Our fitters work at floor level for much of the shift and want help in rising from a squat and in holding one.
We need an air-driven exoskeleton for both legs, worn over working clothes, for a long trial.

1. Volume: five a year. It is a middle-priced product. We expect to change details between units.
2. Wearer: about 70 kg; hip joint to knee 415 to 425 mm, knee to ankle 445 to 480 mm; boot heels up to 80 mm wide.
3. Help in a half squat (hip and knee at about 90 degrees): at least 10 N m at each hip and 12 N m at each knee, while straightening at 100 degrees a second.
4. Freedom to walk and crouch: hip 10 degrees back to 90 forward, knee straight to 130, ankle 15 back to 40 forward, leg 20 degrees out sideways. It must never drive a knee past straight.
5. At the ends of travel it must survive, without yielding, 120 N m at the knee (a fall), 38 N m at the hip and 15 N m at the ankle.
6. Mass at most 11 kg. Width at most 660 mm, standing.
7. Air: our dry, filtered line gives 8 bar through DN 7.2 quick couplings. Item 3 must hold at 6 bar. A snagged hose may pull with 200 N from any side. With the hose off, the wearer must still get help for one rise.
8. Electrics at 12.8 V, to suit our chargers, for at least 1.5 hours of steady use.
9. One blow with a palm must leave the legs free to move, never locked.
10. Indoor use, with dust and knocks. Wearing air parts must be sold by several makers. One leg must come off with hand tools.
11. The maker is a small engineering workshop with machining, sheet work, welding, printing, sewing and assembly. Its suppliers cover castings, mouldings, forgings, extrusions, composites, coatings, circuit boards and catalogue parts.

The designer's answer:

## Torque where the wearer needs it

The brief asks for 10 N m at the hip and 12 N m at the knee near 90 degrees, at 6 bar. Each joint gets one double-acting cylinder that pushes it straight. The hip cylinder's rear pin stands 71 mm from the hip pivot, and the knee cylinder's rod pin 87 mm from the knee pivot.

A 20 mm bore gives 0.6 N/mm² × 314 mm² × 0.9 for seal friction = 170 N. At 90 degrees the true lever arms are 68 mm and 86 mm, so the joints get 11.5 and 14.6 N m.

The pins are placed so that the arm shrinks as the leg straightens. At a straight knee it is 4.7 mm, or 0.8 N m. The drive therefore barely presses on the knee's stop, but it also gives little help in a walk, where the hips do most of the work. The brief asks for no help in a walk.

## Options weighed

| Choice | Taken | Rejected, and why |
|---|---|---|
| Bore | 20 mm | 16 mm gives 109 N, so 7.4 N m at the hip; 25 mm uses 1.56 times the air for torque not asked for |
| Air source | workshop line and a 0.25 l tank | a compressor on the back: a walk takes about 50 l/min |
| Valve's middle position | pressure to both chambers | closed centre locks the leg when power fails; vented centre starts each push with empty chambers |
| Sideways swing | hinge behind the wearer, 80 mm from his middle | hinge beside the hip, 170 mm further out: a 20-degree swing would slide the frame about 59 mm on the leg |
| Hip reaction | stiff stay up to the vest | belt alone: it would turn on the waist |
| Cylinders | inboard of the bars | outboard of the valves: about 650 mm wide, with the rods exposed to door posts |

## Where the hips push back

Two hips at 12 N m turn the pelvic frame by 24 N m. An 8 mm spine rises from the hinge plates to a carrier in the vest, about 0.3 m higher, so the trunk feels 24 / 0.3 = 80 N. The spine stands behind the belt and clear of the back. Three 20 mm foam layers bring the belt's face out to the vest's pads.

Each pelvic band curves from the hip to the rear hinge. Behind the wearer it carries the hip's torque in torsion, so it is 8 mm thick. A 5 mm band would twist (8/5)³ = 4 times as far.

## A thigh that is pushed off centre

The cylinders lie 30 mm inboard of the thigh bar's middle, so each bends the bar sideways with 170 N × 30 mm = 5.1 N m. The free bar is 8 mm thick and bows about half a degree; at 5 mm it would bow about 2 degrees. Above it, a 60 × 15 mm tube carries the valves and is bolted to the hip plate.

Some bow remains. The rod ends therefore have balls, and the rear eyes rock on crowned journals, so that the rods aren't bent.

The thigh bar lets out by one 14 mm step, from 415 to 429 mm. The shin plate has two 19 mm steps, from 445 to 482 mm. The cylinders have stroke to spare: the knee's rod comes out by at most 162 of its 185 mm, or 176 mm with the longer thigh.

## Stops meant to withstand a fall

Hip flexion, knee and ankle end on pins in arc slots too narrow for a finger. Hip extension ends on the knee cylinder's post, which meets the hip lever's lower edge.

- **Knee:** 120 N m / 15.5 mm = 7.7 kN on a 6 mm hardened dowel. It bears on the 8 mm bar with 7,740 / (6 × 8) = 161 MPa. The knee is a fork, so the dowel is held on both sides.
- **Ankle:** 15 N m / 15.5 mm = 970 N, or 39 MPa in the 5 mm heel plate.
- **Hip:** 38 N m / 20.5 mm = 1.85 kN on an 8 mm peg, or about 53 MPa in the lever.

The knee stops at 145 degrees, beyond a full crouch, so the wearer rests on his calf and not on the frame. A 10 J hydraulic damper brakes the last 20 degrees of straightening.

## Air that lets go

Each cylinder has its own 5/3 valve on the thigh. With the coils off, both chambers are joined at working pressure, and the rod pushes only with its own area: 50 mm² × 0.6 = 30 N. A coil vents one chamber through an exhaust throttle.

The stop button stands 54 mm proud on the vest's left flank. It cuts the coils and the dump valve, so the legs swing free and the cylinders vent.

The hose plugs into the hinge plate and points straight back. A snag then pulls on the frame and not on the vest's cloth. In the back pouch are manifold, tank, relief valve, regulator and dump valve; the check valve hangs below it.

## Wires and tubes that follow the joints

One ten-core cable runs to each leg, over the shoulder and past the rear hinge. It parts in a small box on the thigh into the leads of four coils and three sensors. The hip cylinder's ports move away from their valve as the leg moves, so their tubes are 280 and 175 mm long and lie in bows. The lead to the heel keeps a loop for a longer shin.

The pack holds 3 Ah. Four valve coils and the dump valve draw 5 × 0.27 = 1.35 A, which gives about two hours.

## Five a year, with changes

No piece justifies a mould or die. Most of the frame is therefore flat plate, whose outline can change with a file. Holes that carry a fit or a thread are finished in a jig.

| Pieces | Material | Process |
|---|---|---|
| Levers, bars, hinge plates, cheeks, carrier | aluminium 6061-T6 | laser-cut; close holes drilled or reamed |
| Spine | 6061-T6 | laser-cut, edges chamfered and tapped |
| Pelvic bands, cuffs | 6061-T6 | laser-cut, rolled to wide radii |
| Heel stirrup | aluminium 5052-H32 | laser-cut and bent; it takes a 4 mm radius in 4 mm sheet |
| Thigh tube | aluminium 6063-T6 | sawn, drilled |
| Thigh block, hinge knuckle | 6061-T6 | milled |
| Manifold | 6061-T6 | sawn, drilled, tapped |
| Cylinder posts, hip pins, dowel sleeves | alloy steel 42CrMo4 | turned, blackened |
| Ankle tab | stainless steel 304 | laser-cut, reamed |
| Thrust washers | acetal | turned |
| Boxes and covers | PA12 | powder-printed |
| Vest, belt, pouches, straps | nylon fabric, webbing | cut with sealed edges, sewn |
| Pads | foam | cut |
| Circuit boards | FR4 | etched, populated |

Cylinders (ISO 6432), valves, fittings, shoulder screws, dry-running bushes, damper, tank and battery are bought.

## Building it, and taking a leg off

The vest comes first, with air unit and controller. Belt, spine and hinge plates are built as one frame and go up into the vest. Each leg is built aside: band, thigh, shin, heel, then cylinders. Shims set 0.1 mm of end play at the hip, so that washer and flange take the tilt before the bore does.

The finished leg slides between the hinge plates and is held by one shoulder screw. For service that screw comes out, two push-in tubes are released, and the leg's cable is unplugged and drawn from its loops.

## Check against the brief

- **Wearer's sizes:** met. 415 and 429 mm; 445, 463 and 482 mm; about 84 mm between the screw heads at the heel strap. Between steps a joint sits up to 9.5 mm off, which must be tried on over working clothes.
- **Torque at 90 degrees:** by calculation 11.5 N m against 10 and 14.6 against 12 at standstill, and so in a held squat; not shown at 100 degrees a second. In a full crouch the knee falls to 11.9 N m.
- **Speed:** to be tested under load. Throttled to 260 mm/s, the unloaded knee turns at 260 / 86 = 3 rad/s, or 173 degrees a second.
- **Travel:** met. Hip 15 back to 100 forward, knee 0 to 145, ankle 20 back to 45 forward, 25 out.
- **Never past straight:** not yet sure. The dowel stops the knee at 0 degrees, where the drive still pushes a little. A slot cut 0.1 mm too long lets it 0.4 degrees past, so its end must be cut short and then filed to a gauge.
- **Overloads:** to be tested. The stops hold by calculation; the knee plate's neck and the thigh cuff are estimated near 200 MPa, against a yield of 240.
- **Mass:** estimated at 8.6 kg, and perhaps a kilogram more with every fitting and cable; to be weighed.
- **Width:** met, about 590 mm over the valves' elbows and tubes.
- **Air at 6 bar, DN 7.2:** met for the coupling. The hip needs 5.2 bar at its cylinder for 10 N m, so losses from check valve to exhaust may reach 0.8 bar; they must be added up, and the speed at 6 bar is to be tested.
- **Hose snag:** to be tested. A pull across the plug is estimated at 190 MPa in the hinge plate, which must be thicker if it bends.
- **One rise with the hose off:** to be tested. A rise takes about 1.2 l of free air, which draws the tank from 8 to between 3 and 4 bar, so the help fades; if too far, the tank must grow.
- **12.8 V for 1.5 hours:** met by calculation, about two hours.
- **Stop frees the legs:** to be tested for venting time.
- **Parts from several makers:** met for the cylinders, which follow ISO 6432, though the knee's 185 mm stroke is made to order; to be checked for the valves, whose screw holes follow no standard. Another make may need an adapter plate.
- **Dust and knocks:** to be tested; the pivots run dry and mostly open, and need felt rings if grit gets in.
- **Long trial:** not shown; bush wear and fatigue at the knee plate's neck must be worked out.
- **Five a year, with changes:** met; no piece needs a mould or die of its own.
- **Leg off with hand tools:** met for frame and air; to be tested for the cable, whose plug must pass seven sewn loops, 8 mm wide inside. If it sticks, they need press studs.
- **Price:** not costed; the parts list must be priced before release.

Weak spots that stay open: the wearer is tied to a hose, whose run must be agreed with the buyer; and on one leg in a full crouch the machine can't carry even its own weight. If fitters rise that way, which I have yet to ask, the knee needs a larger bore.

The gravest: the links pass each other in the open, where they can crush a finger. That need is missed: the model that follows still lacks guards over these gaps at hip, knee and rear hinge, and must have them before I release it for the trial. Their shape has yet to be worked out. At the hip a guard must clear both cylinders and the bows of the tubes through 115 degrees, and at the knee the cylinder, the damper's cover and the cables through 145. At the rear hinge it must leave free the way by which the leg slides out. None may make a new gap where it ends.

design.py (build123d, millimetres) builds the pieces and their assembly, and ends with product, the parts list, where each made piece names the folder of its shop programs. Its other words: bodies: what moves as one, the first standing still; joins: how the copies of a body hold; joints: a tree, each at 0 in the pose drawn; stops: copies that meet at the end of a range; loops: pins that close a linkage; followers: pushed along until they touch; cables: drawn only; order: each copy with the way it comes from, and how far; show: about six seconds of the product at work; yearly: how many are made in a year; spec: the ratings, loads, sizes and flows of such a product; drives: what moves each axis; balances: it walks, flies, swims or balances. Part 1 of 4:

FILE: design.py
"""Pneumatic lower-limb exoskeleton: vest and belt, and two air-driven legs with rear hinge, hip, knee and ankle."""
import math
from collections import defaultdict, namedtuple

from build123d import *


def polar(radius, angle, about=(0, 0)):
    return about[0] + radius * math.cos(math.radians(angle)), about[1] + radius * math.sin(math.radians(angle))


# ---------------------------------------------------------------- axes, ranges and pose
# Each leg link has x along it, z toward its front, and y inboard.
HIP_HEIGHT, LEG_SIDE = 428, 250
THIGH, THIGH_MID = 415, 10  # the hip pivot lies 10 behind the thigh's middle line
SHIN, SHIN_MID = 442, 48  # the knee pivot lies 48 behind the shin's middle line
KNEE, ANKLE = (THIGH, THIGH_MID), (SHIN, SHIN_MID)
HINGE_X, HINGE_SIDE = -217, 80  # the rear hinge lies fore and aft behind the wearer's own hip joint, and lets the leg swing sideways
# In a full crouch, at 133 degrees, the wearer rests on his own calf; the knee's stop lies beyond that, so that he doesn't sit on the frame.
HINGE_RANGE, HIP_RANGE, KNEE_RANGE, ANKLE_RANGE = (-10, 25), (-15, 100), (0, 145), (-20, 45)
HIP_LEVEL = 98  # hip flexion at which the thigh tube lies level with the pelvic band
KNEE_SET = 5.5  # angle between thigh and shin bars in a straight leg
ANKLE_SET = 83.5  # angle between shin bar and sole in a straight stance
Pose = namedtuple("Pose", "hinge hip knee ankle")
RIGHT_POSE, LEFT_POSE = Pose(0, 95, 133, 37), Pose(14, 38, 122, 43)

# ---------------------------------------------------------------- stock, holes and layers
BAR, PLATE, STEEL, CHEEK, WEBBING, PAD, CLOTH = 5, 4, 3, 3, 1.5, 5, 1.5
THIGH_T, THIGH_WALL, THIGH_BAR_T = 15, 1.5, 8  # tube and bar are deep enough to stay straight under the cylinders' offset push
CLEAR, COUNTERSINK = {3: 3.4, 4: 4.5, 5: 5.5, 6: 6.6}, {4: 9.2, 5: 11.4}  # the countersinks take ISO 10642 heads
EDGE_BREAK = 0.3  # milled on the cut edges of spine and thigh tube, which are too long for the tumbler
HIP_GAP, FORK_GAP = 4, 1  # between the plates of a pivot, where its thrust washer lies
BAR_Y = 4  # hip plate and thigh bar
TUBE_Y, BAR_FACE = BAR_Y - THIGH_T, BAR_Y + THIGH_BAR_T  # the thigh tube's outer face, the thigh bar's inner one
LEVER_Y = BAR_Y + BAR + HIP_GAP
BAND_Y = LEVER_Y + BAR
SHIN_Y = BAR_Y - FORK_GAP
HEEL_Y = SHIN_Y - PLATE + FORK_GAP
CYLINDER_Y = 38  # both cylinders lie inboard of the bars, and pass the pivots as the leg straightens

# Rear hinge, knee and ankle are forks, each with an ISO 7379 shoulder screw and flanged bushes. The shoulder passes through both
# sides of its fork. Hip, knee and ankle are each stopped by a pin in an arc slot, which is too narrow for a finger
PIVOT_D, PIVOT_PLAY, PIVOT_HOLE, PIVOT_HEAD, SHIM = 8, 0.05, 6.1, (13, 5.5), (14, 8.1, 1)
Bush = namedtuple("Bush", "bore seat length flange")
BUSH, KNEE_BUSH, HIP_BUSH, BUSH_LIP = Bush(PIVOT_D, 10, 5.5, 15), Bush(PIVOT_D, 10, 7.5, 15), Bush(12, 14, 7, 20), 1
SEAT_CHAMFER = BUSH_LIP  # on each bush's seat, to clear the bend under the rolled flange
END_PLAY = 0.1  # it is set on assembly, by a shim at the hip and by the washer's size in a fork, so that washer and flange take the tilt before the bore does
Fork = namedtuple("Fork", "joint face plate gap cheek shoulder")  # face: the y at which its gap starts
KNEE_FORK = Fork("Knee", SHIN_Y, PLATE, FORK_GAP + THIGH_BAR_T + BUSH_LIP, BAR, 20)
ANKLE_FORK = Fork("Ankle", SHIN_Y - PLATE, STEEL, FORK_GAP + BAR + BUSH_LIP, CHEEK, 16)
THRUST_D, THRUST_BORE = 22, 8.2
HIP_FOOT_D, HIP_FOOT_T, HIP_CAP_T = 28, 2.5, 2.5  # the hip turns on a steel pin with a wide foot
HIP_SHIM = (26, 14.1, 0.3)  # round the bush's end, between lever and thrust washer; up to 0.8 in all are picked to suit the thickness of lever and flange
HIP_NUT = (6, 10, 5.2, 8)  # ISO 7040: thread, across flats, height of the hexagon and over all
Dowel = namedtuple("Dowel", "d length press slip")  # and its holes in the fork's two sides
KNEE_DOWEL, ANKLE_DOWEL = Dowel(6, 18, 5.97, 6.03), Dowel(5, 14, 4.97, 5.1)
STOP_R, SLOT_PLAY, EYE_R, SLOT_COVER_R = 15.5, 0.6, 23.5, 20.5
KNEE_STOP_ANGLE, HIP_STOP_ANGLE, HIP_STOP_R = 72, 82, 20.5  # where the pins stand in knee plate and hip plate
KNEE_STOP, ANKLE_STOP, HIP_STOP = polar(STOP_R, KNEE_STOP_ANGLE), (SHIN - STOP_R, SHIN_MID), polar(HIP_STOP_R, HIP_STOP_ANGLE)
PEG_D, PEG_L, PEG_FOOT = 8, 5, 3.6  # the stop post's peg, and the height of its foot
SLEEVE_SEAT, SLEEVE_PLAY = 8, 0.03  # dowel sleeves round the bolts of the knee's fork
MAGNET_RING = (20, 14.1, 3)
SENSOR = (8, 10, 3)  # angle sensor module
SENSOR_R, SENSOR_EAR, HIP_SENSOR = 16.5, 11, 165
BRACKET_W, BRACKET_EAR, BRACKET_H, HIP_COVER = 11, 3, 6, (26, 2)  # HIP_COVER: radius, thickness

# A hydraulic damper on the thigh bar's inner face meets a post on the knee's cheek, and brakes the last 20 degrees of straightening
DAMPER_THREAD, DAMPER_L, DAMPER_NUT, DAMPER_ROD, DAMPER_STROKE, DAMPER_TIP, DAMPER_SPARE = (10, 1), 42, (13, 3), 3.5, 8, 3, 0.5
DAMPER_R, DAMPER_HEIGHT, STRIKER_PAST = 22, 12, 10  # from the knee; above the bar; degrees past the top at which the post ends
STRIKER = polar(DAMPER_R, 90 + STRIKER_PAST + KNEE_SET)
DAMPER_X = polar(DAMPER_R, 90 + STRIKER_PAST)[0] - PEG_D / 2 - DAMPER_SPARE - DAMPER_TIP  # its nose, from the knee
DAMPER_BLOCK_T, DAMPER_BOSS, DAMPER_FOOT = 12, 7.5, 7
COVER_R, COVER_H, COVER_WALL, COVER_ROOF, COVER_SKIRT, COVER_TAIL = 28, 13, 1.4, 2.5, 10, (11, 7)  # the knee's cover; its tail's width and height

# ---------------------------------------------------------------- cylinders and their posts
# Cylinders to ISO 6432, 20 bore: nose M22, rod M8, ports G1/8, rear eye 8 x 16, and 115 + stroke from the pin to the rod's tip.
BORE, BARREL_D, CAP_D, CAP_L, NOSE_D, NOSE_L, ROD_D, ROD_THREAD = 20, 22, 27, 16, 22, 20, 8, 20
CYLINDER_EYE_R, REAR_EYE_W, EYE_W, PISTON_L, ROD_TIP = 11, 16, 12, 28, 115
HIP_STROKE, KNEE_STROKE = 150, 185
ROD_END_L, ROD_EYE_L, ROD_END_THREAD, ROD_NUT = 36, 32, 16, 4
BARREL_TIES, TIE_W = (55, 205), 3  # from the knee cylinder's pin
HIP_REAR, HIP_ROD = (30, 64), (336, 63)  # pins on the hip lever and on the thigh
KNEE_REAR, KNEE_ROD = (27, -41), (86, 14)  # pins on the hip plate and on the shin
POST_D, POST_BORE, POST_HOLE = 12, {5: 5.2, 6: 6.2}, 5.1
CROWN_D, CROWN_END, CROWN_LAND, CROWN_PLAY = 7.85, 7.1, 3, 0.8  # a rear eye aligns itself on its crowned journal
Post = namedtuple("Post", "piece face length journal screw")  # face: the y of the plate that it stands on
SHORT_POST, ANCHOR_POST, LONG_POST, MIDDLE_POST = (
    Post(piece, face, CYLINDER_Y - journal / 2 - face, journal, screw)
    for piece, face, journal, screw in (("Short post", BAND_Y, REAR_EYE_W + CROWN_PLAY, 5), ("Anchor post", BAR_FACE + PLATE, EYE_W + END_PLAY, 6),
                                        ("Long post", BAR_Y + BAR, REAR_EYE_W + CROWN_PLAY, 5), ("Middle post", SHIN_Y + BAR + PLATE, EYE_W + END_PLAY, 6)))
BAR_RATED, BAR_PEAK, SEAL_LOSS = 6, 8, 0.1  # working and highest pressure; the share of the push that the seals take
G18, G14 = (9.73, 0.907), (13.157, 1.337)  # ISO 228 pipe threads: diameter, pitch
TUBE_D, ELBOW_REACH, COLLAR = 6, 21, 2.5
Fitting = namedtuple("Fitting", "thread hexagon body height")
ELBOW, BIG_ELBOW = Fitting(G18, 13, 12.8, 14), Fitting(G14, 16, 14, 16)
STRAIGHT, BIG_STRAIGHT = Fitting(G18, 13, 11.8, 16.5), Fitting(G14, 15, 12, 12)
Valve = namedtuple("Valve", "body tall thick port outlet exhaust pilot centring coil nut plug screw hole_x hole_z sunk")
KNEE_VALVE = Valve(52, 35, 22, G14, 11, 19.5, 20, 20, 29, 9, 22, 4, 10, -13, 1.8)
HIP_VALVE = Valve(44, 27, 16, G18, 9.5, 16, 14, 14, 24, 6, 18, 3, 8, -9, 1.4)
KNEE_VALVE_AT, HIP_VALVE_AT = (138, 17), (124, 22)
OUTLET_SWIVEL = {"rear": 40, "front": 0}  # the hip valve's elbows, from inboard toward the hip
RivetNut = namedtuple("RivetNut", "hole head rim length thread")  # length: below its head
RIVET_NUTS = {3: RivetNut(5, 8, 0.8, 8.2, 3.7), 4: RivetNut(6, 9, 1, 10, 4.5)}  # they hold the valves on the thigh tube

# ---------------------------------------------------------------- pelvic frame
BAND_W, BAND_Z, BAND_R = 40, 17.5, 84  # the band's middle lies above the hip pivot
BAND_T = 8  # behind the wearer it carries the hip's whole torque in torsion
BAND_HEIGHT = HIP_HEIGHT + BAND_Z
BAND_LOW, BAND_HIGH = BAND_Z - BAND_W / 2, BAND_Z + BAND_W / 2
BAND_NOSE = (-38, -10)  # its slanted front end, below and above
LEVER_BOLTS = [(-27 - 10 * k, 28 - 11 * k) for k in range(3)]
LEVER_BACK, LEVER_TIP, LEVER_BROW, LEVER_HOLLOW = -62, 12.5, (3, 0, 27), (37, 29, -14)  # the brow lies round the stop's slot
CLIP_D, CLIP_W, CLIP_WALL, CLIP_OFFSET = 13, 12, 1.2, 12.5
CLIP_BOLTS = [(-99, BAND_Z - CLIP_OFFSET), (-72, BAND_Z + CLIP_OFFSET)]
BAND_TIE_X, BAND_TIE_W = -85.5, 13
KNUCKLE_R, KNUCKLE_H, KNUCKLE_ARM, KNUCKLE_W, KNUCKLE_T, KNUCKLE_HOLLOW = 11, 31.6, 62, 30, 10, 20  # its boss and its arm
HINGE_TAIL, HINGE_SEAT, HINGE_STOP_R, SEAT_R = 145, 19, 34, 6.5  # the knuckle's tail has a seat on each side for a spacer that stops it
BAND_END, BAND_SCREWS = 14, [(y, z) for y in (22, 42) for z in (-9, 9)]  # outward from the rear hinge, and above it
FITTING_T, FITTING_SCREWS = 3, [(0, 8), (0, -8)]  # about the rear hinge, in side view
FITTING_CLIP, FITTING_TIE = (-17, -19), (-16, -5)
HINGE_GAP, BACK_T, BACK_LOBE = 34, 3, 13  # back plate and hinge plate
BACK_X, HINGE_SHOULDER = HINGE_X + HINGE_GAP / 2, HINGE_GAP + 2 * BACK_T
BELT_BOLTS = [(-24, -2), (24, -2), (-30, 54), (30, 54)]  # across, and above the band's middle
SPINE_T, SPINE_DEPTH, SPINE_TIP, SPINE_BEND, SPINE_KNEES, SPINE_TOP = 8, 18, 9, 8, (84, 50), 216  # its bends lie above the band and above the vest's hem
SPINE_FRONT, SPINE_REAR, SPINE_VEST, SPINE_THREAD = (-7, 11, 47), (-7, 2, 11), (130, 170, 210), 10  # its screws in back plate, hinge plate and carrier
SPINE_STEP = 20  # the carrier's row of holes sets the vest one step higher or lower on the spine
SPINE_HOLES = range(SPINE_VEST[0] - SPINE_STEP, SPINE_VEST[-1] + SPINE_STEP + 1, SPINE_STEP)
INLET_AT, BULKHEAD_THREAD, BULKHEAD_L, BULKHEAD_HEX, BULKHEAD_NUT = (24, 3), (16, 1.5), 8, (22, 10), (19, 4.5)  # the air inlet in the hinge plate
SPLITTER_Z, SPLITTER, SPLITTER_SCREW, SPLITTER_PITCH = 32, (40, 28, 16), 12, 14

# ---------------------------------------------------------------- cables and junction boxes
CABLE_D, COIL_LEAD_D, UNIT_LEAD_D, WIRE_D, CORE_D, CONDUIT_D = 6, 4, 3, 2, 1.4, 11
JUNCTION, JUNCTION_R, JUNCTION_SCREW, JUNCTION_POST, JUNCTION_PINCH = (50, 32, 22.5), 3, 9, 6, 0.4
JUNCTION_BOARD, JUNCTION_BOARD_Z, PLUG_H = (45, 27, 1.6), 5, 8  # PLUG_H: a mated upright JST PH plug
JUNCTION_NOTCHES = {CABLE_D: 0, COIL_LEAD_D: 6.5, WIRE_D: 11}  # in both ends, to each side of the middle
Way = namedtuple("Way", "end side d socket")  # a lead's notch, and its socket on the board
JUNCTION_WAYS = {"main": Way(-1, 1, CABLE_D, (0, 0)),
                 "coil 1": Way(-1, 1, COIL_LEAD_D, (-16.5, 6.5)), "coil 2": Way(1, 1, COIL_LEAD_D, (16.5, 8.5)),
                 "coil 3": Way(-1, -1, COIL_LEAD_D, (-16.5, -6.5)), "coil 4": Way(1, -1, COIL_LEAD_D, (16.5, -8.5)),
                 "sensor 1": Way(-1, -1, WIRE_D, (-9, -8.5)), "sensor 2": Way(1, 1, WIRE_D, (16.5, 0)), "sensor 3": Way(-1, 1, WIRE_D, (-9, 8.5))}
THIGH_JUNCTION = (298, 21)

# ---------------------------------------------------------------- thigh
THIGH_TUBE_X, THIGH_TUBE_W = (22, 266), 60
TUBE_INSERT = (10, THIGH_T - 2 * THIGH_WALL - 0.2, 40)  # bonded in under each pair of bolts
THIGH_BAR_START, THIGH_BAR_W = 207, 45
ROWS = (THIGH_MID - 10, THIGH_MID + 10)
HIP_BOLT_X = 32
HIP_PLATE_BOLTS = [(HIP_BOLT_X, z) for z in ROWS]
BAR_PITCH, LENGTH_STEP, BLOCK_SCREW_X = 16, 14, 256
TAIL_X = BLOCK_SCREW_X - 2 * LENGTH_STEP
BAR_HOLES = [(x + pitch * k, z) for x, pitch, n in ((BLOCK_SCREW_X, -LENGTH_STEP, 4), (HIP_ROD[0], BAR_PITCH, 3)) for k in range(n) for z in ROWS]
DAMPER_BLOCK_X = HIP_ROD[0] + 3 * BAR_PITCH  # the last two holes of the rows are tapped for it
ANCHOR_W, ANCHOR_LOW = 22, -16
BLOCK_L, BLOCK_BASE, BLOCK_DEPTH, BLOCK_WEB, BLOCK_FOOT, BLOCK_FOOT_T, BLOCK_R = 30, 14, 47, 10, 36, 8, 5.5
BLOCK_X, BLOCK_THREAD = THIGH_TUBE_X[1] - BLOCK_L / 2, 9
BLOCK_SLOT, BLOCK_LIP = THIGH_BAR_W + 0.4, 4.5  # the lips stand off the thigh tube, so that the screws squeeze the bar
BLOCK_Y = BAR_FACE - BLOCK_LIP
BLOCK_HOLLOW = (BLOCK_BASE + BLOCK_DEPTH - BLOCK_FOOT_T) / 2
CUFF_RISE = (THIGH_TUBE_W - BLOCK_FOOT) / 2
CUFF_FLAT, CUFF_SCREW, CUFF_CORNER, PAD_HOLE = 18, 10, 8, 13
Cuff = namedtuple("Cuff", "limb radius width wing thick screw")  # its inside radius, its straight ends, and the length of its screws
THIGH_CUFF, SHIN_CUFF = Cuff("Thigh", 68, 50, 10, 6, 16), Cuff("Shin", 37, 40, 18, 3, 12)
CUFF_TIP_W = 26  # the thigh cuff's wings narrow as their bending falls
STRAP_W, BELT_STRAP_W, BUCKLE_BAR, BUCKLE_H = 25, 38, 4, 7
STRAP_TAIL, THIGH_TAIL, SEWN_TAIL = 30, 120, 10  # ends that are pulled to tighten a strap, and one that is sewn down
BUCKLE_REACH = {STRAP_W: 22.5, BELT_STRAP_W: 30}  # from its middle to each bar

# ---------------------------------------------------------------- shin and heel
SHIN_W, SHIN_TOP, SHIN_BAR_END = 40, -2, 277
SHIN_LAP_X, SHIN_LAP_W = (135, 200), (22, 20)  # behind the shin plate the bar narrows as its bending falls
SHIN_BACK, SHIN_FRONT = SHIN_MID - SHIN_W / 2, SHIN_MID + SHIN_W / 2
KNEE_NECK, KNEE_PLATE_END, PACKER_R, CHEEK_BOSS = 11, 35, 8, 9
KNEE_BOLTS = [(19, SHIN_MID - 10), (19, SHIN_MID + 10)]
KNEE_LEVER_X, KNEE_LEVER_BOLTS = (77, 118), [(108, SHIN_MID - 10), (89, SHIN_MID + 10)]
SHIN_PLATE_X, SHIN_TAPER, SHIN_TIP_W = (119, 417), 300, 31
SHIN_WIDE_X, SHIN_WIDE = (186, 244), 44  # the plate is wider round its middle
SHIN_PITCH = 19
SHIN_HOLES = [x + SHIN_PITCH * k for x, n in ((131, 5), (231, 4)) for k in range(n)]
SHIN_BOLTS = [SHIN_HOLES[k] for k in (0, 4, 5, 7)]
SHIN_TIE_X, SHIN_TIE_W, WIRE_TIE_X = 219, 10, 73.5
SENSOR_PLUG, SENSOR_PLUG_X = (14, 5, 3), 301
SHIN_CUFF_X, CUFF_SPACER = 325, 20
TAB_TOP, TAB_W, TAB_TIP, TAB_BOLTS = 374, 33, 10, [(385, SHIN_MID), (408, SHIN_MID)]
HEEL_DROP, HEEL_W, HEEL_T, HEEL_X, HEEL_TOP, HEEL_TONGUE = 95, 101, 4, (-20, 14), -14, (68, 48)  # inner side and tongue
TREAD_T = 2
STIRRUP_DROP = HEEL_DROP - TREAD_T
HEEL_SCREW_X, HEEL_SCREWS, HEEL_STRAP_Z, HEEL_BUCKLE_X, HEEL_STRAP_R = -3, (-50, -70), -28, 52, 30
FOOT_SENSOR_X, FOOT_SENSOR_D, FOOT_SENSOR_T = 14, 38, 0.3  # it lies between stirrup and tread, out of the boot's reach

# ---------------------------------------------------------------- belt and vest
VEST_T, VEST_SIDE, VEST_LEAN = 3, 163, 7
VEST_BACK_AT, VEST_BACK_H, VEST_BACK_FLAT, VEST_BACK_WING = (-129, 575), 318, 108, (125, 165)  # wing: length, height
VEST_FRONT_AT, VEST_FRONT_H, VEST_FRONT_FLAT, VEST_FRONT_WING = (178, 588), 284, 112, (118, 147)
SHOULDER_W, SHOULDER_Y, SHOULDER_LAP, SHOULDER_SLOPE, SHOULDER_RUN, SHOULDER_R = 60, 72, 35, 28, 70, (55, 100, 90)
LOOP_H, LOOP_Y, LOOP_PITCH, PACK_LOOP_Z, CHEST_LOOP_Z, LOOP_STAND = 9, 88, 40, 145, 225, 18  # webbing loops that hold the white cables
ROW_Z, ROW_L = (120, 150), 110  # webbing rows on the vest's sides
BELT_T, BELT_H, BELT_Z, BELT_R, BELT_END, BELT_FRONT_R = 5, 100, 480, 67, -12, 128
BELT_X, BELT_SIDE = BACK_X + BACK_T, VEST_SIDE + WEBBING + BELT_T
BELT_CORNER, BINDING_W = 14, 12
LUMBAR_PAD, LUMBAR_LAYERS = (100, 96, 20), 3
LUMBAR_CHANNEL, BACK_PAD = (70, 18), (48, 48, PAD)
BELT_STRAP_Z, BELT_LAP, WAIST_Z, WAIST_LAP = 509, 20, 26, 100
SUSPENDER_AT, SUSPENDER_L, PULL_LOOP_AT = (-45, 590), 56, (48, 60)
POUCH_R, POUCH_HEM, FLAP_L = 10, 6, 40
CHEST_W, CHEST_D, CHEST_Y, CHEST_HOLE = 88, 44, 54, 9
CONTROL_Z, CONTROL_H, BATTERY_Z, BATTERY_H = 92, 183, 160, 92  # above the front panel's hem
PACK_W, PACK_D, PACK_Z, PACK_H, PACK_ROUND = 184, 64, 80, 160, 44  # back pouch
POUCH_HOLE, FITTING_HOLE, GAUGE_HOLE = 10, 18, 30  # for cables, valves and gauge

# ---------------------------------------------------------------- air supply in the back pouch
CARRIER_T, CARRIER_EAR, CARRIER_HOLLOW, CARRIER_ARM, CARRIER_WEB = 3, 8, 10, 38, (28, 58)  # width of an arm at its root; of the web below and above
CARRIER_Y, CARRIER_Z = 78, (114, 268)
CARRIER_BOLTS = [(side * CARRIER_Y, z) for side in (-1, 1) for z in CARRIER_Z]
AIR_X = -30.5  # the ports' plane, behind the vest
MANIFOLD, MANIFOLD_Y, MANIFOLD_Z, GALLERY_D, GALLERY_DROP, PORT_THREAD = (92, 30, 15), 28, 111, 8.8, 13, 7.5
TANK_Y, SENSOR_Y, RELIEF_Y = 59, 18, -2
TOP_PORTS, LOW_PORTS = (TANK_Y, SENSOR_Y, RELIEF_Y), (TANK_Y, SENSOR_Y)  # drain and check valve lie below tank and pressure sensor
MANIFOLD_SCREWS, MANIFOLD_SCREW_DROP = (-10, 38), 23
TANK_D, TANK_L, CHECK_L, PRESSURE_SENSOR_L = 54, 134, 26, 42
TANK_CLIP_WALL, TANK_CLIP_OFFSET = 0.5, 34
TANK_SCREW = (TANK_Y - TANK_CLIP_OFFSET, 222)
REGULATOR_Y, DUMP_Y, UNIT_Z, UNIT_SCREW, UNIT_L, PACK_JUNCTION = -58, -18, 185, 9, 32, (-6, 258)
AIR_EXIT, PACK_ENTRY = (-48, -22), (-11, -56)

# ---------------------------------------------------------------- controller in the chest pouch
BOX, BOX_WALL, BOX_R, LID_T = (76, 178, 35), 2, 5, 2.5
LID_SCREWS = [(x * (BOX[0] / 2 - BOX_R), y * (BOX[1] / 2 - BOX_R)) for x in (-1, 1) for y in (-1, 1)]
BOARD, BOARD_Y, BOARD_Z = (68, 86, 1.6), 17, 13
BOARD_SCREWS = [(x * (BOARD[0] / 2 - 4), y * (BOARD[1] / 2 - 4)) for x in (-1, 1) for y in (-1, 1)]
BOX_BOLTS = [(-20, -55), (22, 30)]
GROMMET_D, GROMMET_SQUEEZE = 9, 0.5
GROMMET_Z, STOP_Y, STOP_CABLE_Z, SWITCH_Y, PANEL_Z = 22, -74, 9, -58, 19  # the switch's tabs, soldered and sleeved, lie 30 below the board's sockets
BOARD_PLUGS = {"right leg": (-13, -43), "left leg": (13, -43), "battery": (9, 43), "air": (-10, 43), "stop": (27, -3), "switch": (27, 10)}
XH_PITCH, XH_POLES = 2.5, {"battery": 2, "switch": 3, "stop": 4}  # JST XH; no lead fits another's socket
XH_OUTER = {name: (poles - 1) * XH_PITCH / 2 for name, poles in XH_POLES.items()}  # from a plug's middle to its outer poles, which take the two cores
STOP_BOX, STOP_EAR, STOP_EAR_T, STOP_HOLE = (34, 34, 27), 24, 3, 16.2
STOP_AT = (-76, 80)  # the stop button stands 54 proud of the vest's left flank, with nothing round it, where a palm strikes it
STOP_DEPTH, STOP_TAB, STOP_TABS = 17, 4, (8.8, 9)
BATTERY = (CHEST_W - 2 * CLOTH, BATTERY_H + 2 * CLOTH, CHEST_D - CLOTH)

UP, DOWN = (Align.CENTER, Align.CENTER, Align.MIN), (Align.CENTER, Align.CENTER, Align.MAX)


# ================================================================ sketches
def on(place, y):
    return place[0], y, place[1]


def on_lever(place, flexion):
    """Where a place on the thigh stands before the hip lever."""
    return polar(math.hypot(*place), math.degrees(math.atan2(place[1], place[0])) + flexion - HIP_LEVEL)


def outline(discs, plane=Plane.XZ):
    """A plate's outline, drawn anticlockwise round discs (x, z, radius); a negative radius is a hollow corner."""
    sides = []
    for (x0, z0, r0), (x1, z1, r1) in zip(discs, discs[1:] + discs[:1]):
        out = math.degrees(math.atan2(z1 - z0, x1 - x0) - math.acos((r0 - r1) / math.hypot(x1 - x0, z1 - z0)))
        sides.append((polar(r0, out, (x0, z0)), polar(r1, out, (x1, z1)), polar(1, out + 90)))
    with BuildSketch(plane) as sketch:
        with BuildLine():
            for (start, end, way), following in zip(sides, sides[1:] + sides[:1]):
                Line(start, end)
                TangentArc(end, following[0], tangent=way)
        make_face()
    return sketch.sketch


def strip(thick, ahead, behind=None, start=0, plane=Plane.XZ):
    """Section of a bent strip that lies on the x axis. From start it runs ahead, and behind (the same, if left out),
    by straights (a length) and bends (inside radius, degrees upward)."""
    with BuildSketch(plane) as sketch:
        with BuildLine():
            for way, path in ((1, ahead), (-1, ahead if behind is None else behind)):
                low, high, heading = Vector(start, 0), Vector(start, thick), Vector(way, 0)
                for step in path:
                    if isinstance(step, tuple):
                        radius, angle = step
                        up = (high - low) / thick
                        centre = high + up * radius if angle > 0 else low - up * radius
                        ends = [centre + (p - centre).rotate(Axis.Z, way * angle) for p in (low, high)]
                        for p, q in zip((low, high), ends):
                            TangentArc(p, q, tangent=heading)
                        heading = heading.rotate(Axis.Z, way * angle)
                    else:
                        ends = [p + heading * step for p in (low, high)]
                        for p, q in zip((low, high), ends):
                            Line(p, q)
                    low, high = ends
                Line(low, high)
        make_face()
    return sketch.sketch


def holes(diameter, places, plane=Plane.XZ):
    with BuildSketch(plane) as sketch:
        with Locations(*places):
            Circle(diameter / 2)
    return sketch.sketch


def stop_slot(about, radius, pin, first, last):
    """The arc in which a stop's pin swings from one angle to the other."""
    spare = math.degrees(SLOT_PLAY / 2 / radius)
    low, high = min(first, last) + spare, max(first, last) - spare
    rims = [[polar(radius + side * (pin + SLOT_PLAY) / 2, angle, about) for angle in (low, (low + high) / 2, high)] for side in (1, -1)]
    with BuildSketch(Plane.XZ) as sketch:
        with BuildLine():
            for rim in rims:
                ThreePointArc(*rim)
            TangentArc(rims[0][2], rims[1][2], tangent=polar(1, high + 90))
            TangentArc(rims[0][0], rims[1][0], tangent=polar(1, low - 90))
        make_face()
    return sketch.sketch


def sensor_screws(about, angle):
    return [polar(side * SENSOR_EAR, angle + 90, polar(SENSOR_R, angle, about)) for side in (-1, 1)]


def junction_screws(at=(0, 0)):
    return [(at[0] + side * JUNCTION_SCREW, at[1]) for side in (-1, 1)]


def valve_screws(valve, at, upright=1):
    return [(at[0] + side * valve.hole_x, at[1] + upright * valve.hole_z) for side in (-1, 1)]


def plate(thick, discs, *openings):
    """A flat plate about y = 0, with its holes and slots."""
    with BuildPart() as part:
        extrude(outline(discs), thick / 2, both=True)
        for opening in openings:
            extrude(opening, thick, both=True, mode=Mode.SUBTRACT)
    return part.part


def seat_edges(part, bush):
    return [e for e in part.edges().filter_by(GeomType.CIRCLE) if e.is_closed and abs(e.radius - bush.seat / 2) < 0.01]


def bush_plate(thick, discs, bush, at, *openings):
    """A flat plate with a bush's seat, which is chamfered on both faces, so that the plate serves either leg."""
    with BuildPart() as part:
        add(plate(thick, discs, holes(bush.seat, [at]), *openings))
        chamfer(seat_edges(part, bush), SEAT_CHAMFER)
    return part.part


def corners(x0, x1, z0, z1, radius):
    return [(x0 + radius, z0 + radius, radius), (x1 - radius, z0 + radius, radius), (x1 - radius, z1 - radius, radius), (x0 + radius, z1 - radius, radius)]


# ================================================================ pelvic frame
HINGE_STOPS = [polar(HINGE_STOP_R, HINGE_TAIL + way * HINGE_SEAT + swing, (HINGE_SIDE, 0)) for way, swing in zip((-1, 1), HINGE_RANGE)]
HINGE_PINS = [(-HINGE_SIDE, 0), (HINGE_SIDE, 0)]
SPACER_BOLTS = [(side * y, z) for side in (-1, 1) for y, z in HINGE_STOPS]
SPLITTER_SCREWS = [(side * SPLITTER_SCREW, SPLITTER_Z) for side in (-1, 1)]


def hinge_cheek(top, *openings):
    """One of the two plates between which both rear hinges turn."""
    half = [(HINGE_SIDE, 0, BACK_LOBE), (*HINGE_STOPS[0], 7), *top]
    return plate(BACK_T, half + [(-y, z, r) for y, z, r in half[::-1]], holes(PIVOT_D, HINGE_PINS), holes(CLEAR[5], SPACER_BOLTS), *openings)


def make_back_plate():
    """Carries the belt"""
    return hinge_cheek([(*BELT_BOLTS[-1], 9)], holes(CLEAR[5], BELT_BOLTS), holes(CLEAR[4], [(0, z) for z in SPINE_FRONT]), holes(34, [(-30, 26), (30, 26)]))


def make_hinge_plate():
    """Carries the air splitter, and the inlet with the drag of its hose"""
    return hinge_cheek([], holes(CLEAR[4], SPLITTER_SCREWS + [(0, z) for z in SPINE_REAR]), holes(28, [(-32, 13)]), holes(BULKHEAD_THREAD[0] + 0.3, [INLET_AT]))


def on_vest(x, z):
    """Where a place on the vest's back panel stands from the middle of the back plate's rear face."""
    return polar(z, 90 - VEST_LEAN, polar(x, -VEST_LEAN, (VEST_BACK_AT[0] - BACK_X, VEST_BACK_AT[1] - BAND_HEIGHT)))


def spine_threads():
    """Mouth, way in and depth of each tapped hole in the spine's edges."""
    return ([((0, z), (-1, 0), SPINE_THREAD) for z in SPINE_FRONT] + [((-HINGE_GAP, z), (1, 0), SPINE_THREAD) for z in SPINE_REAR]
            + [(on_vest(-CARRIER_T, z), polar(-1, -VEST_LEAN), SPINE_DEPTH) for z in SPINE_VEST])


def spine_outline():
    wide = SPINE_BEND + SPINE_DEPTH
    low, high = (SPINE_BEND, SPINE_KNEES[0]), on_vest(-CARRIER_T - wide, SPINE_KNEES[1])
    foot = corners(-HINGE_GAP, 0, -BACK_LOBE, SPINE_REAR[-1] + 8, 2)
    return [*foot[:2], (*low, -SPINE_BEND), (*high, wide), (*on_vest(-CARRIER_T - SPINE_TIP / 2, SPINE_TOP), SPINE_TIP / 2), (*high, -SPINE_BEND),
            (*low, wide), (-SPINE_DEPTH - 30, 72, -30), foot[3]]


def make_spine():
    """Leads the hips' reaction from the hinge plates up to the vest's carrier; between the pads it stands clear of the wearer's back"""
    with BuildPart() as spine:
        extrude(outline(spine_outline()), SPINE_T / 2, both=True)
        for mouth, way, depth in spine_threads():
            extrude(holes(4, [(0, 0)], Plane(on(mouth, 0), z_dir=on(way, 0))), depth, mode=Mode.SUBTRACT)
    return spine.part


def knuckle_outline():
    """Outward (x) and up (z) from the rear hinge: the arm, and the tail with its two seats."""
    arm = corners(0, KNUCKLE_ARM, -KNUCKLE_W / 2, KNUCKLE_W / 2, 2)
    seats = [polar(SEAT_R - POST_D / 2, HINGE_TAIL + way * (HINGE_SEAT + 90), polar(HINGE_STOP_R, HINGE_TAIL + way * HINGE_SEAT)) for way in (-1, 1)]
    tips = [(*polar(HINGE_STOP_R + 8, HINGE_TAIL + way * 8), 3) for way in (-1, 1)]
    return [arm[1], arm[2], (0, KNUCKLE_W / 2 + KNUCKLE_HOLLOW, -KNUCKLE_HOLLOW), (*seats[0], -SEAT_R), *tips, (*seats[1], -SEAT_R), (0, 0, KNUCKLE_W / 2)]


FITTING_THREAD = 10


def make_hinge_knuckle():
    """Turns on two bushes between back plate and hinge plate; the band is screwed to its front and the rear fitting to its end"""
    with BuildPart() as knuckle:
        extrude(outline(knuckle_outline()), KNUCKLE_T / 2, both=True)
        extrude(holes(2 * KNUCKLE_R, [(0, 0)]), KNUCKLE_H / 2, both=True)
        extrude(holes(BUSH.seat, [(0, 0)]), KNUCKLE_H, both=True, mode=Mode.SUBTRACT)
        chamfer(seat_edges(knuckle, BUSH), SEAT_CHAMFER)
        extrude(holes(5, BAND_SCREWS), KNUCKLE_T, both=True, mode=Mode.SUBTRACT)
        extrude(holes(4, FITTING_SCREWS, Plane.YZ.offset(KNUCKLE_ARM)), -FITTING_THREAD, mode=Mode.SUBTRACT)
    return knuckle.part


BAND_BACK = HINGE_X + KNUCKLE_T / 2  # the band's outer face behind the wearer
BAND_SPAN = LEG_SIDE - BAND_Y - HINGE_SIDE  # from its outer face at the hip to the rear hinge


def make_right_band():
    bend = BAND_R + BAND_T
    with BuildPart() as band:
        section = strip(BAND_T, [BAND_NOSE[1] - BAND_BACK - bend], [(BAND_R, 90), BAND_SPAN - BAND_END - bend], BAND_BACK + bend, Plane.XY.offset(BAND_LOW))
        extrude(section, BAND_W, dir=(0, 0, 1))
        with BuildSketch(Plane.XZ):
            Polygon((BAND_NOSE[0], BAND_LOW), (BAND_NOSE[1], BAND_LOW), (BAND_NOSE[1], BAND_HIGH), align=None)
        extrude(amount=-BAND_T, mode=Mode.SUBTRACT)
        fillet([e for e in band.edges().filter_by(Axis.Y) if e.center().X > BAND_NOSE[0] - 1], 2)
        extrude(holes(5, LEVER_BOLTS), BAND_T, both=True, mode=Mode.SUBTRACT)
        extrude(holes(CLEAR[5], CLIP_BOLTS), BAND_T, both=True, mode=Mode.SUBTRACT)
        extrude(holes(CLEAR[5], [(BAND_SPAN - y, BAND_Z + z) for y, z in BAND_SCREWS], Plane.YZ.offset(BAND_BACK)), BAND_T, mode=Mode.SUBTRACT)
    return band.part


def make_left_band():
    with BuildPart() as band:
        add(mirror(make_right_band(), Plane.XZ, mode=Mode.PRIVATE))
    return band.part


def make_rear_fitting():
    """Anchors the leg's cable where it crosses the rear hinge."""
    return plate(FITTING_T, [(1, 13, 4), (-31, -6, 4), (-16, -37, 4), (1, -27, 4)],
                 holes(CLEAR[4], FITTING_SCREWS + [FITTING_TIE]), holes(CLEAR[5], [FITTING_CLIP]))


def make_hip_lever():
    """Its slot stops the stop post in flexion, and its lower edge the knee cylinder's post in extension, where the drive has almost no lever."""
    low = on_lever(KNEE_REAR, HIP_RANGE[0])[1] + POST_D / 2
    discs = [(LEVER_BACK + 3, low + 3, 3), (-31, low - 6, -6), LEVER_BROW, LEVER_HOLLOW, (*HIP_REAR, LEVER_TIP),
             (-52, BAND_HIGH + 40, -38), (LEVER_BACK + 3, BAND_HIGH - 2, 3)]
    swing = [HIP_STOP_ANGLE + flexion - HIP_LEVEL for flexion in (HIP_RANGE[0] - 2, HIP_RANGE[1])]
    return bush_plate(BAR, discs, HIP_BUSH, (0, 0), holes(POST_HOLE, LEVER_BOLTS + [HIP_REAR]), holes(3, sensor_screws((0, 0), HIP_SENSOR)),
                      stop_slot((0, 0), HIP_STOP_R, PEG_D, *swing))


# ================================================================ thigh
def make_hip_plate():
    discs = [(*KNEE_REAR, 9), (43, -14, 5), (43, 39, 4), (21, 37, 4), (2, 10, 16), (-12, -5, 6), (-8, -24, 10), (9, -41, 7)]
    return plate(BAR, discs, holes(PIVOT_HOLE, [(0, 0)]), holes(POST_HOLE, [KNEE_REAR, HIP_STOP]), holes(CLEAR[5], HIP_PLATE_BOLTS))


def tube_holes():
    """Diameters and places of the holes; all pass through both walls, so that one tube serves either leg."""
    return [(CLEAR[5], [(x, z) for x in (HIP_BOLT_X, TAIL_X, BLOCK_SCREW_X) for z in ROWS]),
            (RIVET_NUTS[KNEE_VALVE.screw].hole, valve_screws(KNEE_VALVE, KNEE_VALVE_AT)), (RIVET_NUTS[HIP_VALVE.screw].hole, valve_screws(HIP_VALVE, HIP_VALVE_AT, -1))]


def make_thigh_tube():
    with BuildPart() as tube:
        with BuildSketch(Plane.YZ.offset(THIGH_TUBE_X[0])):
            with Locations((0, THIGH_MID)):
                Rectangle(THIGH_T, THIGH_TUBE_W)
                Rectangle(THIGH_T - 2 * THIGH_WALL, THIGH_TUBE_W - 2 * THIGH_WALL, mode=Mode.SUBTRACT)
        extrude(amount=THIGH_TUBE_X[1] - THIGH_TUBE_X[0])
        for diameter, places in tube_holes():
            extrude(holes(diameter, places), THIGH_T, both=True, mode=Mode.SUBTRACT)
    return tube.part


INSERT_HOLES = [(0, z - THIGH_MID) for z in ROWS]


def tube_insert(hole):
    with BuildPart() as insert:
        Box(*TUBE_INSERT)
        extrude(holes(hole, INSERT_HOLES), THIGH_T, both=True, mode=Mode.SUBTRACT)
    return insert.part


def make_crush_block():
    """Keeps two through bolts from squeezing the thigh tube flat"""
    return tube_insert(CLEAR[5])


def make_tapped_block():
    """Takes the screws of the thigh bar's tail, inside the thigh tube"""
    return tube_insert(5)


def make_thigh_bar():
    """The holes in its tail let it out by one step for a longer thigh; both cylinders have the stroke for that. The slot in its nose stops the knee."""
    low, high = THIGH_MID - THIGH_BAR_W / 2, THIGH_MID + THIGH_BAR_W / 2
    discs = corners(THIGH_BAR_START, THIGH + EYE_R, low, high, 14)
    swing = [KNEE_STOP_ANGLE - KNEE_SET - flexion for flexion in KNEE_RANGE]
    return bush_plate(THIGH_BAR_T, discs, KNEE_BUSH, KNEE, holes(CLEAR[5], BAR_HOLES), stop_slot(KNEE, STOP_R, KNEE_DOWEL.d, *swing),
                      holes(5, [(DAMPER_BLOCK_X, z) for z in ROWS]), holes(3, junction_screws(THIGH_JUNCTION)))


def make_anchor_plate():
    x, foot = HIP_ROD[0], corners(HIP_ROD[0] - ANCHOR_W / 2, HIP_ROD[0] + ANCHOR_W / 2, ANCHOR_LOW, 0, 4)
    return plate(PLATE, [*foot[:2], (*HIP_ROD, ANCHOR_W / 2)], holes(CLEAR[5], [(x, z) for z in ROWS]), holes(PIVOT_HOLE, [HIP_ROD]))


def block_outline():
    """Across the thigh (x) and inboard (z): base, web and the foot for the cuff."""
    top, foot, inner = THIGH_TUBE_W / 2, THIGH_TUBE_W / 2 - BLOCK_FOOT, BLOCK_DEPTH - BLOCK_FOOT_T
    hollow = top - BLOCK_WEB - BLOCK_R
    return [(1 - top, 1, 1), (top - 1, 1, 1), (top - 1, BLOCK_DEPTH - 1, 1), (foot + 1, BLOCK_DEPTH - 1, 1), (foot + 1, inner + 1, 1),
            (hollow, inner - BLOCK_R, -BLOCK_R), (hollow, BLOCK_BASE + BLOCK_R, -BLOCK_R), (1 - top, BLOCK_BASE - 1, 1)]


BLOCK_BAR_SCREWS = [(z - THIGH_MID, side * (BLOCK_SCREW_X - BLOCK_X)) for z in ROWS for side in (-1, 1)]
BLOCK_CUFF_SCREWS = [(CUFF_RISE + side * CUFF_SCREW, 0) for side in (-1, 1)]


def make_thigh_block():
    """Clamps the thigh bar against the thigh tube and reaches past the cylinders to the cuff."""
    with BuildPart() as block:
        extrude(outline(block_outline()), BLOCK_L / 2, both=True)
        Box(BLOCK_SLOT, BLOCK_L, BLOCK_LIP, align=UP, mode=Mode.SUBTRACT)
        extrude(holes(5, BLOCK_BAR_SCREWS, Plane.XY), BLOCK_BASE + BLOCK_R, mode=Mode.SUBTRACT)  # two for the right leg, two for the left
        extrude(holes(4, BLOCK_CUFF_SCREWS, Plane.XY.offset(BLOCK_DEPTH)), -BLOCK_THREAD, mode=Mode.SUBTRACT)
    return block.part


def cuff_taper(sizes, tip):
    """What is kept of a cuff whose wings narrow evenly round their bends; the edges stay square to the sheet."""
    outer, deep = sizes.radius + sizes.thick, 3 * sizes.thick
    with BuildPart() as kept:
        Box(2 * CUFF_FLAT, sizes.width, deep)
        for side in (-1, 1):
            sections = []
            for angle in range(0, 91, 15):
                cos, sin = polar(1, angle)
                with BuildSketch(Plane((side * (CUFF_FLAT + outer * sin), 0, outer * (1 - cos)), (0, 1, 0), (side * cos, 0, sin)), mode=Mode.PRIVATE) as section:
                    Rectangle(sizes.width + (tip - sizes.width) * angle / 90, deep)
                sections.append(section.sketch)
            loft(sections)
            extrude(sections[-1], sizes.wing + 1)
    return kept.part


def cuff_layer(sizes, thick, radius, hole, tip=0, corner=0):
    with BuildPart() as layer:
        extrude(strip(thick, [CUFF_FLAT, (radius, 90), sizes.wing]), sizes.width / 2, both=True)
        if tip:
            add(cuff_taper(sizes, tip), mode=Mode.INTERSECT)
        if corner:
            fillet(layer.edges().filter_by(Axis.X).group_by(Axis.Z)[-1], corner)
        extrude(holes(hole, [(side * CUFF_SCREW, 0) for side in (-1, 1)], Plane.XY), thick, mode=Mode.SUBTRACT)
    return layer.part


def make_thigh_cuff():
    return cuff_layer(THIGH_CUFF, THIGH_CUFF.thick, THIGH_CUFF.radius, CLEAR[4], CUFF_TIP_W, CUFF_CORNER)


def make_shin_cuff():
    return cuff_layer(SHIN_CUFF, SHIN_CUFF.thick, SHIN_CUFF.radius, CLEAR[4], corner=CUFF_CORNER)


def make_thigh_pad():
    return cuff_layer(THIGH_CUFF, PAD, THIGH_CUFF.radius - WEBBING - PAD, PAD_HOLE)


def make_shin_pad():
    return cuff_layer(SHIN_CUFF, PAD, SHIN_CUFF.radius - WEBBING - PAD, PAD_HOLE)


BUCKLE_TURN = (BUCKLE_BAR / 2, -180)  # a strap's end goes round the buckle's bar
CUFF_SIDE, CUFF_TAPER = 30, 10


def cuff_strap(radius, tail):
    """One end is sewn to the buckle; the other is pulled through it, and lies back along the strap."""
    run, far = CUFF_FLAT + CUFF_TAPER - BUCKLE_REACH[STRAP_W], radius - WEBBING - CUFF_TAPER
    half, over = [CUFF_FLAT, (radius - WEBBING, 90), CUFF_SIDE, (far, 90), run, BUCKLE_TURN], far + WEBBING + BUCKLE_BAR
    with BuildPart() as strap:
        extrude(strip(WEBBING, half + [run, (over, -min(90, round(math.degrees(tail / over)))), SEWN_TAIL], half + [SEWN_TAIL]), STRAP_W / 2, both=True)
        extrude(holes(CLEAR[4], [(side * CUFF_SCREW, 0) for side in (-1, 1)], Plane.XY), WEBBING, mode=Mode.SUBTRACT)
    return strap.part


def make_thigh_strap():
    return cuff_strap(THIGH_CUFF.radius, THIGH_TAIL)


def make_shin_strap():
    return cuff_strap(SHIN_CUFF.radius, STRAP_TAIL)


# ================================================================ shin and heel
def make_knee_plate():
    pad = corners(SHIN_TOP, KNEE_PLATE_END, SHIN_BACK, SHIN_FRONT, 2)
    discs = [(0, 0, KNEE_NECK), (29.5, SHIN_BACK - 3, -3), pad[1], pad[2], pad[3], (SHIN_TOP + 3, 40, 3), (-6, 32, -6)]
    return plate(PLATE, discs, holes(PIVOT_D, [(0, 0)]), holes(SLEEVE_SEAT, KNEE_BOLTS), holes(KNEE_DOWEL.press, [KNEE_STOP]))


def make_right_knee_cheek():
    """The inboard side of the knee's fork; its disc covers the stop's slot and carries the post that meets the damper"""
    discs = [(0, 0, SLOT_COVER_R), *[(*bolt, CHEEK_BOSS) for bolt in KNEE_BOLTS], (*STRIKER, CHEEK_BOSS)]
    with BuildPart() as cheek:
        add(plate(KNEE_FORK.cheek, discs, holes(PIVOT_D, [(0, 0)]), holes(SLEEVE_SEAT, KNEE_BOLTS), holes(KNEE_DOWEL.slip, [KNEE_STOP])))
        with Locations(Plane(on(STRIKER, -KNEE_FORK.cheek / 2), z_dir=(0, -1, 0))):
            CounterSinkHole(CLEAR[5] / 2, COUNTERSINK[5] / 2, counter_sink_angle=90)
    return cheek.part


def make_left_knee_cheek():
    with BuildPart() as cheek:
        add(mirror(make_right_knee_cheek(), Plane.XZ, mode=Mode.PRIVATE))
    return cheek.part


def packer(thick, bolts, hole):
    """Makes up a fork's width"""
    return plate(thick, [(*bolt, PACKER_R) for bolt in bolts], holes(hole, bolts))


def make_knee_packer():
    return packer(KNEE_FORK.gap - BAR, KNEE_BOLTS, SLEEVE_SEAT + 0.5)


DAMPER_SCREWS = [(z - THIGH_MID, 0) for z in ROWS]

def make_damper_block():
    """Stands across the thigh bar: a foot for two screws and the knee's cover, and a boss tapped for the damper"""
    foot = corners(DAMPER_SCREWS[0][0] - 6, THIGH_BAR_W / 2, 0, DAMPER_FOOT, 1)
    discs = [*foot[:2], (DAMPER_R, DAMPER_HEIGHT, DAMPER_BOSS), (DAMPER_R - DAMPER_BOSS + 0.5, DAMPER_FOOT + 0.6, -0.6), foot[3]]
    with BuildPart() as holder:
        add(plate(DAMPER_BLOCK_T, discs, holes(DAMPER_THREAD[0], [(DAMPER_R, DAMPER_HEIGHT)])))
        extrude(holes(POST_HOLE, DAMPER_SCREWS, Plane.XY), DAMPER_FOOT, mode=Mode.SUBTRACT)
        extrude(holes(3, [(0, 0)], Plane.XY), DAMPER_FOOT, mode=Mode.SUBTRACT)
    return holder.part


def make_shin_bar():
    half = [*corners(SHIN_TOP, SHIN_LAP_X[0], SHIN_BACK, SHIN_FRONT, 2)[:2], (SHIN_LAP_X[1], SHIN_MID - SHIN_LAP_W[0] / 2 - 30, -30)]
    discs = [*half, (SHIN_BAR_END - SHIN_LAP_W[1] / 2, SHIN_MID, SHIN_LAP_W[1] / 2), *[(x, 2 * SHIN_MID - z, r) for x, z, r in half[::-1]]]
    return plate(BAR, discs, holes(SLEEVE_SEAT, KNEE_BOLTS), holes(CLEAR[5], KNEE_LEVER_BOLTS + [(x, SHIN_MID) for x in SHIN_HOLES if x < SHIN_BAR_END]))


def make_knee_lever():
    foot = corners(*KNEE_LEVER_X, SHIN_BACK, SHIN_FRONT, 3)
    return plate(PLATE, [(*KNEE_ROD, 10), *foot[1:]], holes(CLEAR[5], KNEE_LEVER_BOLTS), holes(PIVOT_HOLE, [KNEE_ROD]))


SHIN_CUFF_SCREWS = [(SHIN_CUFF_X, SHIN_MID + side * CUFF_SCREW) for side in (-1, 1)]


def make_shin_plate():
    """Its upper five holes let it out by one or two steps for a longer shin, which two bolts then hold."""
    top = corners(*SHIN_PLATE_X, SHIN_BACK, SHIN_FRONT, 2)
    tip = corners(*SHIN_PLATE_X, SHIN_MID - SHIN_TIP_W / 2, SHIN_MID + SHIN_TIP_W / 2, 4)
    wide = corners(*SHIN_WIDE_X, SHIN_MID - SHIN_WIDE / 2, SHIN_MID + SHIN_WIDE / 2, 3)
    half = [top[0], (SHIN_WIDE_X[0] - 4, SHIN_BACK - 3, -3), *wide[:2], (SHIN_WIDE_X[1] + 4, SHIN_BACK - 3, -3), (SHIN_TAPER, SHIN_BACK + 100, 100), tip[1]]
    discs = half + [(x, 2 * SHIN_MID - z, r) for x, z, r in half[::-1]]
    with BuildPart() as shin:
        extrude(outline([(x - SHIN_CUFF_X, z - SHIN_MID, r) for x, z, r in discs], Plane.XY), PLATE, dir=(0, 0, -1))
        with Locations(*[(x - SHIN_CUFF_X, 0) for x in (*SHIN_HOLES, *(x for x, _ in TAB_BOLTS))]):
            Hole(CLEAR[5] / 2)
        with Locations((0, CUFF_SCREW), (0, -CUFF_SCREW)):
            CounterSinkHole(CLEAR[4] / 2, COUNTERSINK[4] / 2, counter_sink_angle=90)
    return shin.part


def tab_outline():
    top = corners(TAB_TOP, SHIN, SHIN_MID - TAB_W / 2, SHIN_MID + TAB_W / 2, 9)
    waist = [(TAB_BOLTS[1][0] + 6, SHIN_MID + side * (TAB_W / 2 - 30), 30) for side in (-1, 1)]
    return [top[0], waist[0], (*ANKLE, TAB_TIP), waist[1], top[3]]


def make_ankle_tab():
    return plate(STEEL, tab_outline(), holes(CLEAR[5], TAB_BOLTS), holes(PIVOT_D, [ANKLE]), holes(ANKLE_DOWEL.press, [ANKLE_STOP]))


def make_ankle_cheek():
    """The inboard side of the ankle's fork"""
    return plate(CHEEK, tab_outline(), holes(CLEAR[5], TAB_BOLTS), holes(PIVOT_D, [ANKLE]), holes(ANKLE_DOWEL.slip, [ANKLE_STOP]))


def make_ankle_packer():
    return packer(ANKLE_FORK.gap - PLATE, TAB_BOLTS, CLEAR[5])


def make_heel_plate():
    discs = [(0, 0, EYE_R), (-31, -6, -6), (-22, -28, 15), (-31, -50, -6), (-20, -73, 5), (2, 5 - STIRRUP_DROP, 5), (7, -80, 5), (22, -24, -9)]
    swing = [ANKLE_SET - flexion for flexion in ANKLE_RANGE]
    return bush_plate(BAR, discs, BUSH, (0, 0), stop_slot((0, 0), STOP_R, ANKLE_DOWEL.d, *swing),
                      holes(5, [(HEEL_SCREW_X, z) for z in HEEL_SCREWS]), holes(4, [(HEEL_SCREW_X, HEEL_STRAP_Z)]))


def tongue():
    tip, width = HEEL_TONGUE
    return outline(corners(HEEL_X[0] + 4, tip, -width / 2, width / 2, 15), Plane.XY)


def make_heel_stirrup():
    """Passes under the boot's heel"""
    bend = 2 * HEEL_T
    with BuildPart() as stirrup:
        section = strip(HEEL_T, [HEEL_W / 2 - bend, (HEEL_T, 90), STIRRUP_DROP + HEEL_TOP - bend], plane=Plane.YZ.offset(HEEL_X[0]))
        extrude(section, HEEL_X[1] - HEEL_X[0], dir=(1, 0, 0))
        fillet(stirrup.edges().filter_by(Axis.Y).group_by(Axis.Z)[-1], 5)
        extrude(tongue(), HEEL_T, dir=(0, 0, 1))
        extrude(holes(CLEAR[5], [(HEEL_SCREW_X, STIRRUP_DROP + z) for z in HEEL_SCREWS]), HEEL_W, both=True, mode=Mode.SUBTRACT)
        extrude(holes(CLEAR[4], [(HEEL_SCREW_X, STIRRUP_DROP + HEEL_STRAP_Z)]), HEEL_W, both=True, mode=Mode.SUBTRACT)
    return stirrup.part


def make_heel_tread():
    """Keeps the stirrup from slipping on the floor, and covers the foot sensor"""
    with BuildPart() as tread:
        extrude(tongue(), TREAD_T, dir=(0, 0, 1))
    return tread.part


def make_heel_strap():
    """Goes round the boot's heel and instep, and buckles on the outer side."""
    across = HEEL_W - 2 * (HEEL_T + WEBBING + HEEL_STRAP_R)
    halves = [[run, (HEEL_STRAP_R, 90), across, (HEEL_STRAP_R, 90), run - BUCKLE_REACH[STRAP_W], BUCKLE_TURN, tail]
              for run, tail in ((40, STRAP_TAIL), (HEEL_BUCKLE_X - HEEL_X[0], SEWN_TAIL))]
    with BuildPart() as strap:
        extrude(strip(WEBBING, *halves), STRAP_W / 2, both=True)
        extrude(holes(CLEAR[4], [(HEEL_SCREW_X - HEEL_BUCKLE_X, 0)], Plane.XY), HEEL_W, mode=Mode.SUBTRACT)
    return strap.part


# ================================================================ turned and printed small pieces
POST_CHAMFER = 0.2


def post(sizes):
    """A cylinder's eye sits on the journal; a screw through the bore, at 6 N m, clamps the post to its plate."""
    top = sizes.length + sizes.journal
    if sizes in (ANCHOR_POST, MIDDLE_POST):  # for the ball of a rod end
        r = (PIVOT_D - PIVOT_PLAY) / 2
        journal = [(r, sizes.length), (r, top - POST_CHAMFER), (r - POST_CHAMFER, top)]
    else:
        land = [(CROWN_D / 2, sizes.length + (sizes.journal + side * CROWN_LAND) / 2) for side in (-1, 1)]
        journal = [(CROWN_END / 2, sizes.length), *land, (CROWN_END / 2, top)]
    with BuildPart() as part:
        add(turned([(0, 0), (POST_D / 2, 0), (POST_D / 2, sizes.length), *journal, (0, top)]))
        Hole(POST_BORE[sizes.screw] / 2)
    return part.part


def make_short_post():
    return post(SHORT_POST)


def make_anchor_post():
    return post(ANCHOR_POST)


def make_middle_post():
    return post(MIDDLE_POST)


def make_long_post():
    return post(LONG_POST)


def ring(outside, bore, length):
    with BuildPart() as part:
        Cylinder(outside / 2, length, align=UP)
        Hole(bore / 2)
    return part.part


SPACER_D = 16


def make_plate_spacer():
    return ring(SPACER_D, POST_BORE[6], BAR)


def make_anchor_spacer():
    return ring(SPACER_D, POST_BORE[6], THIGH_BAR_T)


def make_stop_post():
    """An M5 screw draws its foot on a plate. Its peg runs in the hip lever's slot, or meets the knee's damper."""
    with BuildPart() as stop:
        Cylinder(POST_D / 2, PEG_FOOT, align=UP)
        Cylinder(PEG_D / 2, PEG_FOOT + PEG_L, align=UP)
        chamfer(stop.edges().group_by(Axis.Z)[-1], POST_CHAMFER)
        Hole(5 / 2)
    return stop.part


def make_hinge_spacer():
    """Keeps back plate and hinge plate apart, and stops the knuckle's tail."""
    return ring(POST_D, POST_BORE[5], HINGE_GAP)


def make_dowel_sleeve():
    return ring(SLEEVE_SEAT - SLEEVE_PLAY, POST_BORE[6], KNEE_FORK.plate + KNEE_FORK.gap + KNEE_FORK.cheek - 0.4)


HIP_PIN_L = HIP_GAP + BAR + BUSH_LIP


def make_hip_pin():
    """An M6 bolt of grade 10.9, at 15 N m, draws its foot on the hip plate with 14 kN; it takes 51 N m of tilt to lift it."""
    with BuildPart() as pin:
        Cylinder(HIP_FOOT_D / 2, HIP_FOOT_T, align=UP)
        Cylinder((HIP_BUSH.bore - PIVOT_PLAY) / 2, HIP_PIN_L, align=UP)
        chamfer(pin.edges().group_by(Axis.Z)[-1], 0.4)
        Hole(POST_BORE[6] / 2)
    return pin.part


def make_hip_cap():
    """Runs on the flange of the hip's bush, and carries the ring magnet."""
    return ring(HIP_BUSH.flange, POST_BORE[6], HIP_CAP_T)


def make_thrust_washer():
    return ring(HIP_FOOT_D, HIP_BUSH.seat + 0.5, HIP_GAP - HIP_FOOT_T - HIP_SHIM[2] - END_PLAY)


def make_fork_washer():
    return ring(THRUST_D, THRUST_BORE, FORK_GAP - END_PLAY)


def make_knee_washer():
    """Turns with the stop's dowel, and covers its slot on the outer side."""
    with BuildPart() as washer:
        add(ring(2 * SLOT_COVER_R, THRUST_BORE, FORK_GAP - END_PLAY))
        with Locations((STOP_R, 0)):
            Hole(POST_BORE[KNEE_DOWEL.d] / 2)
    return washer.part
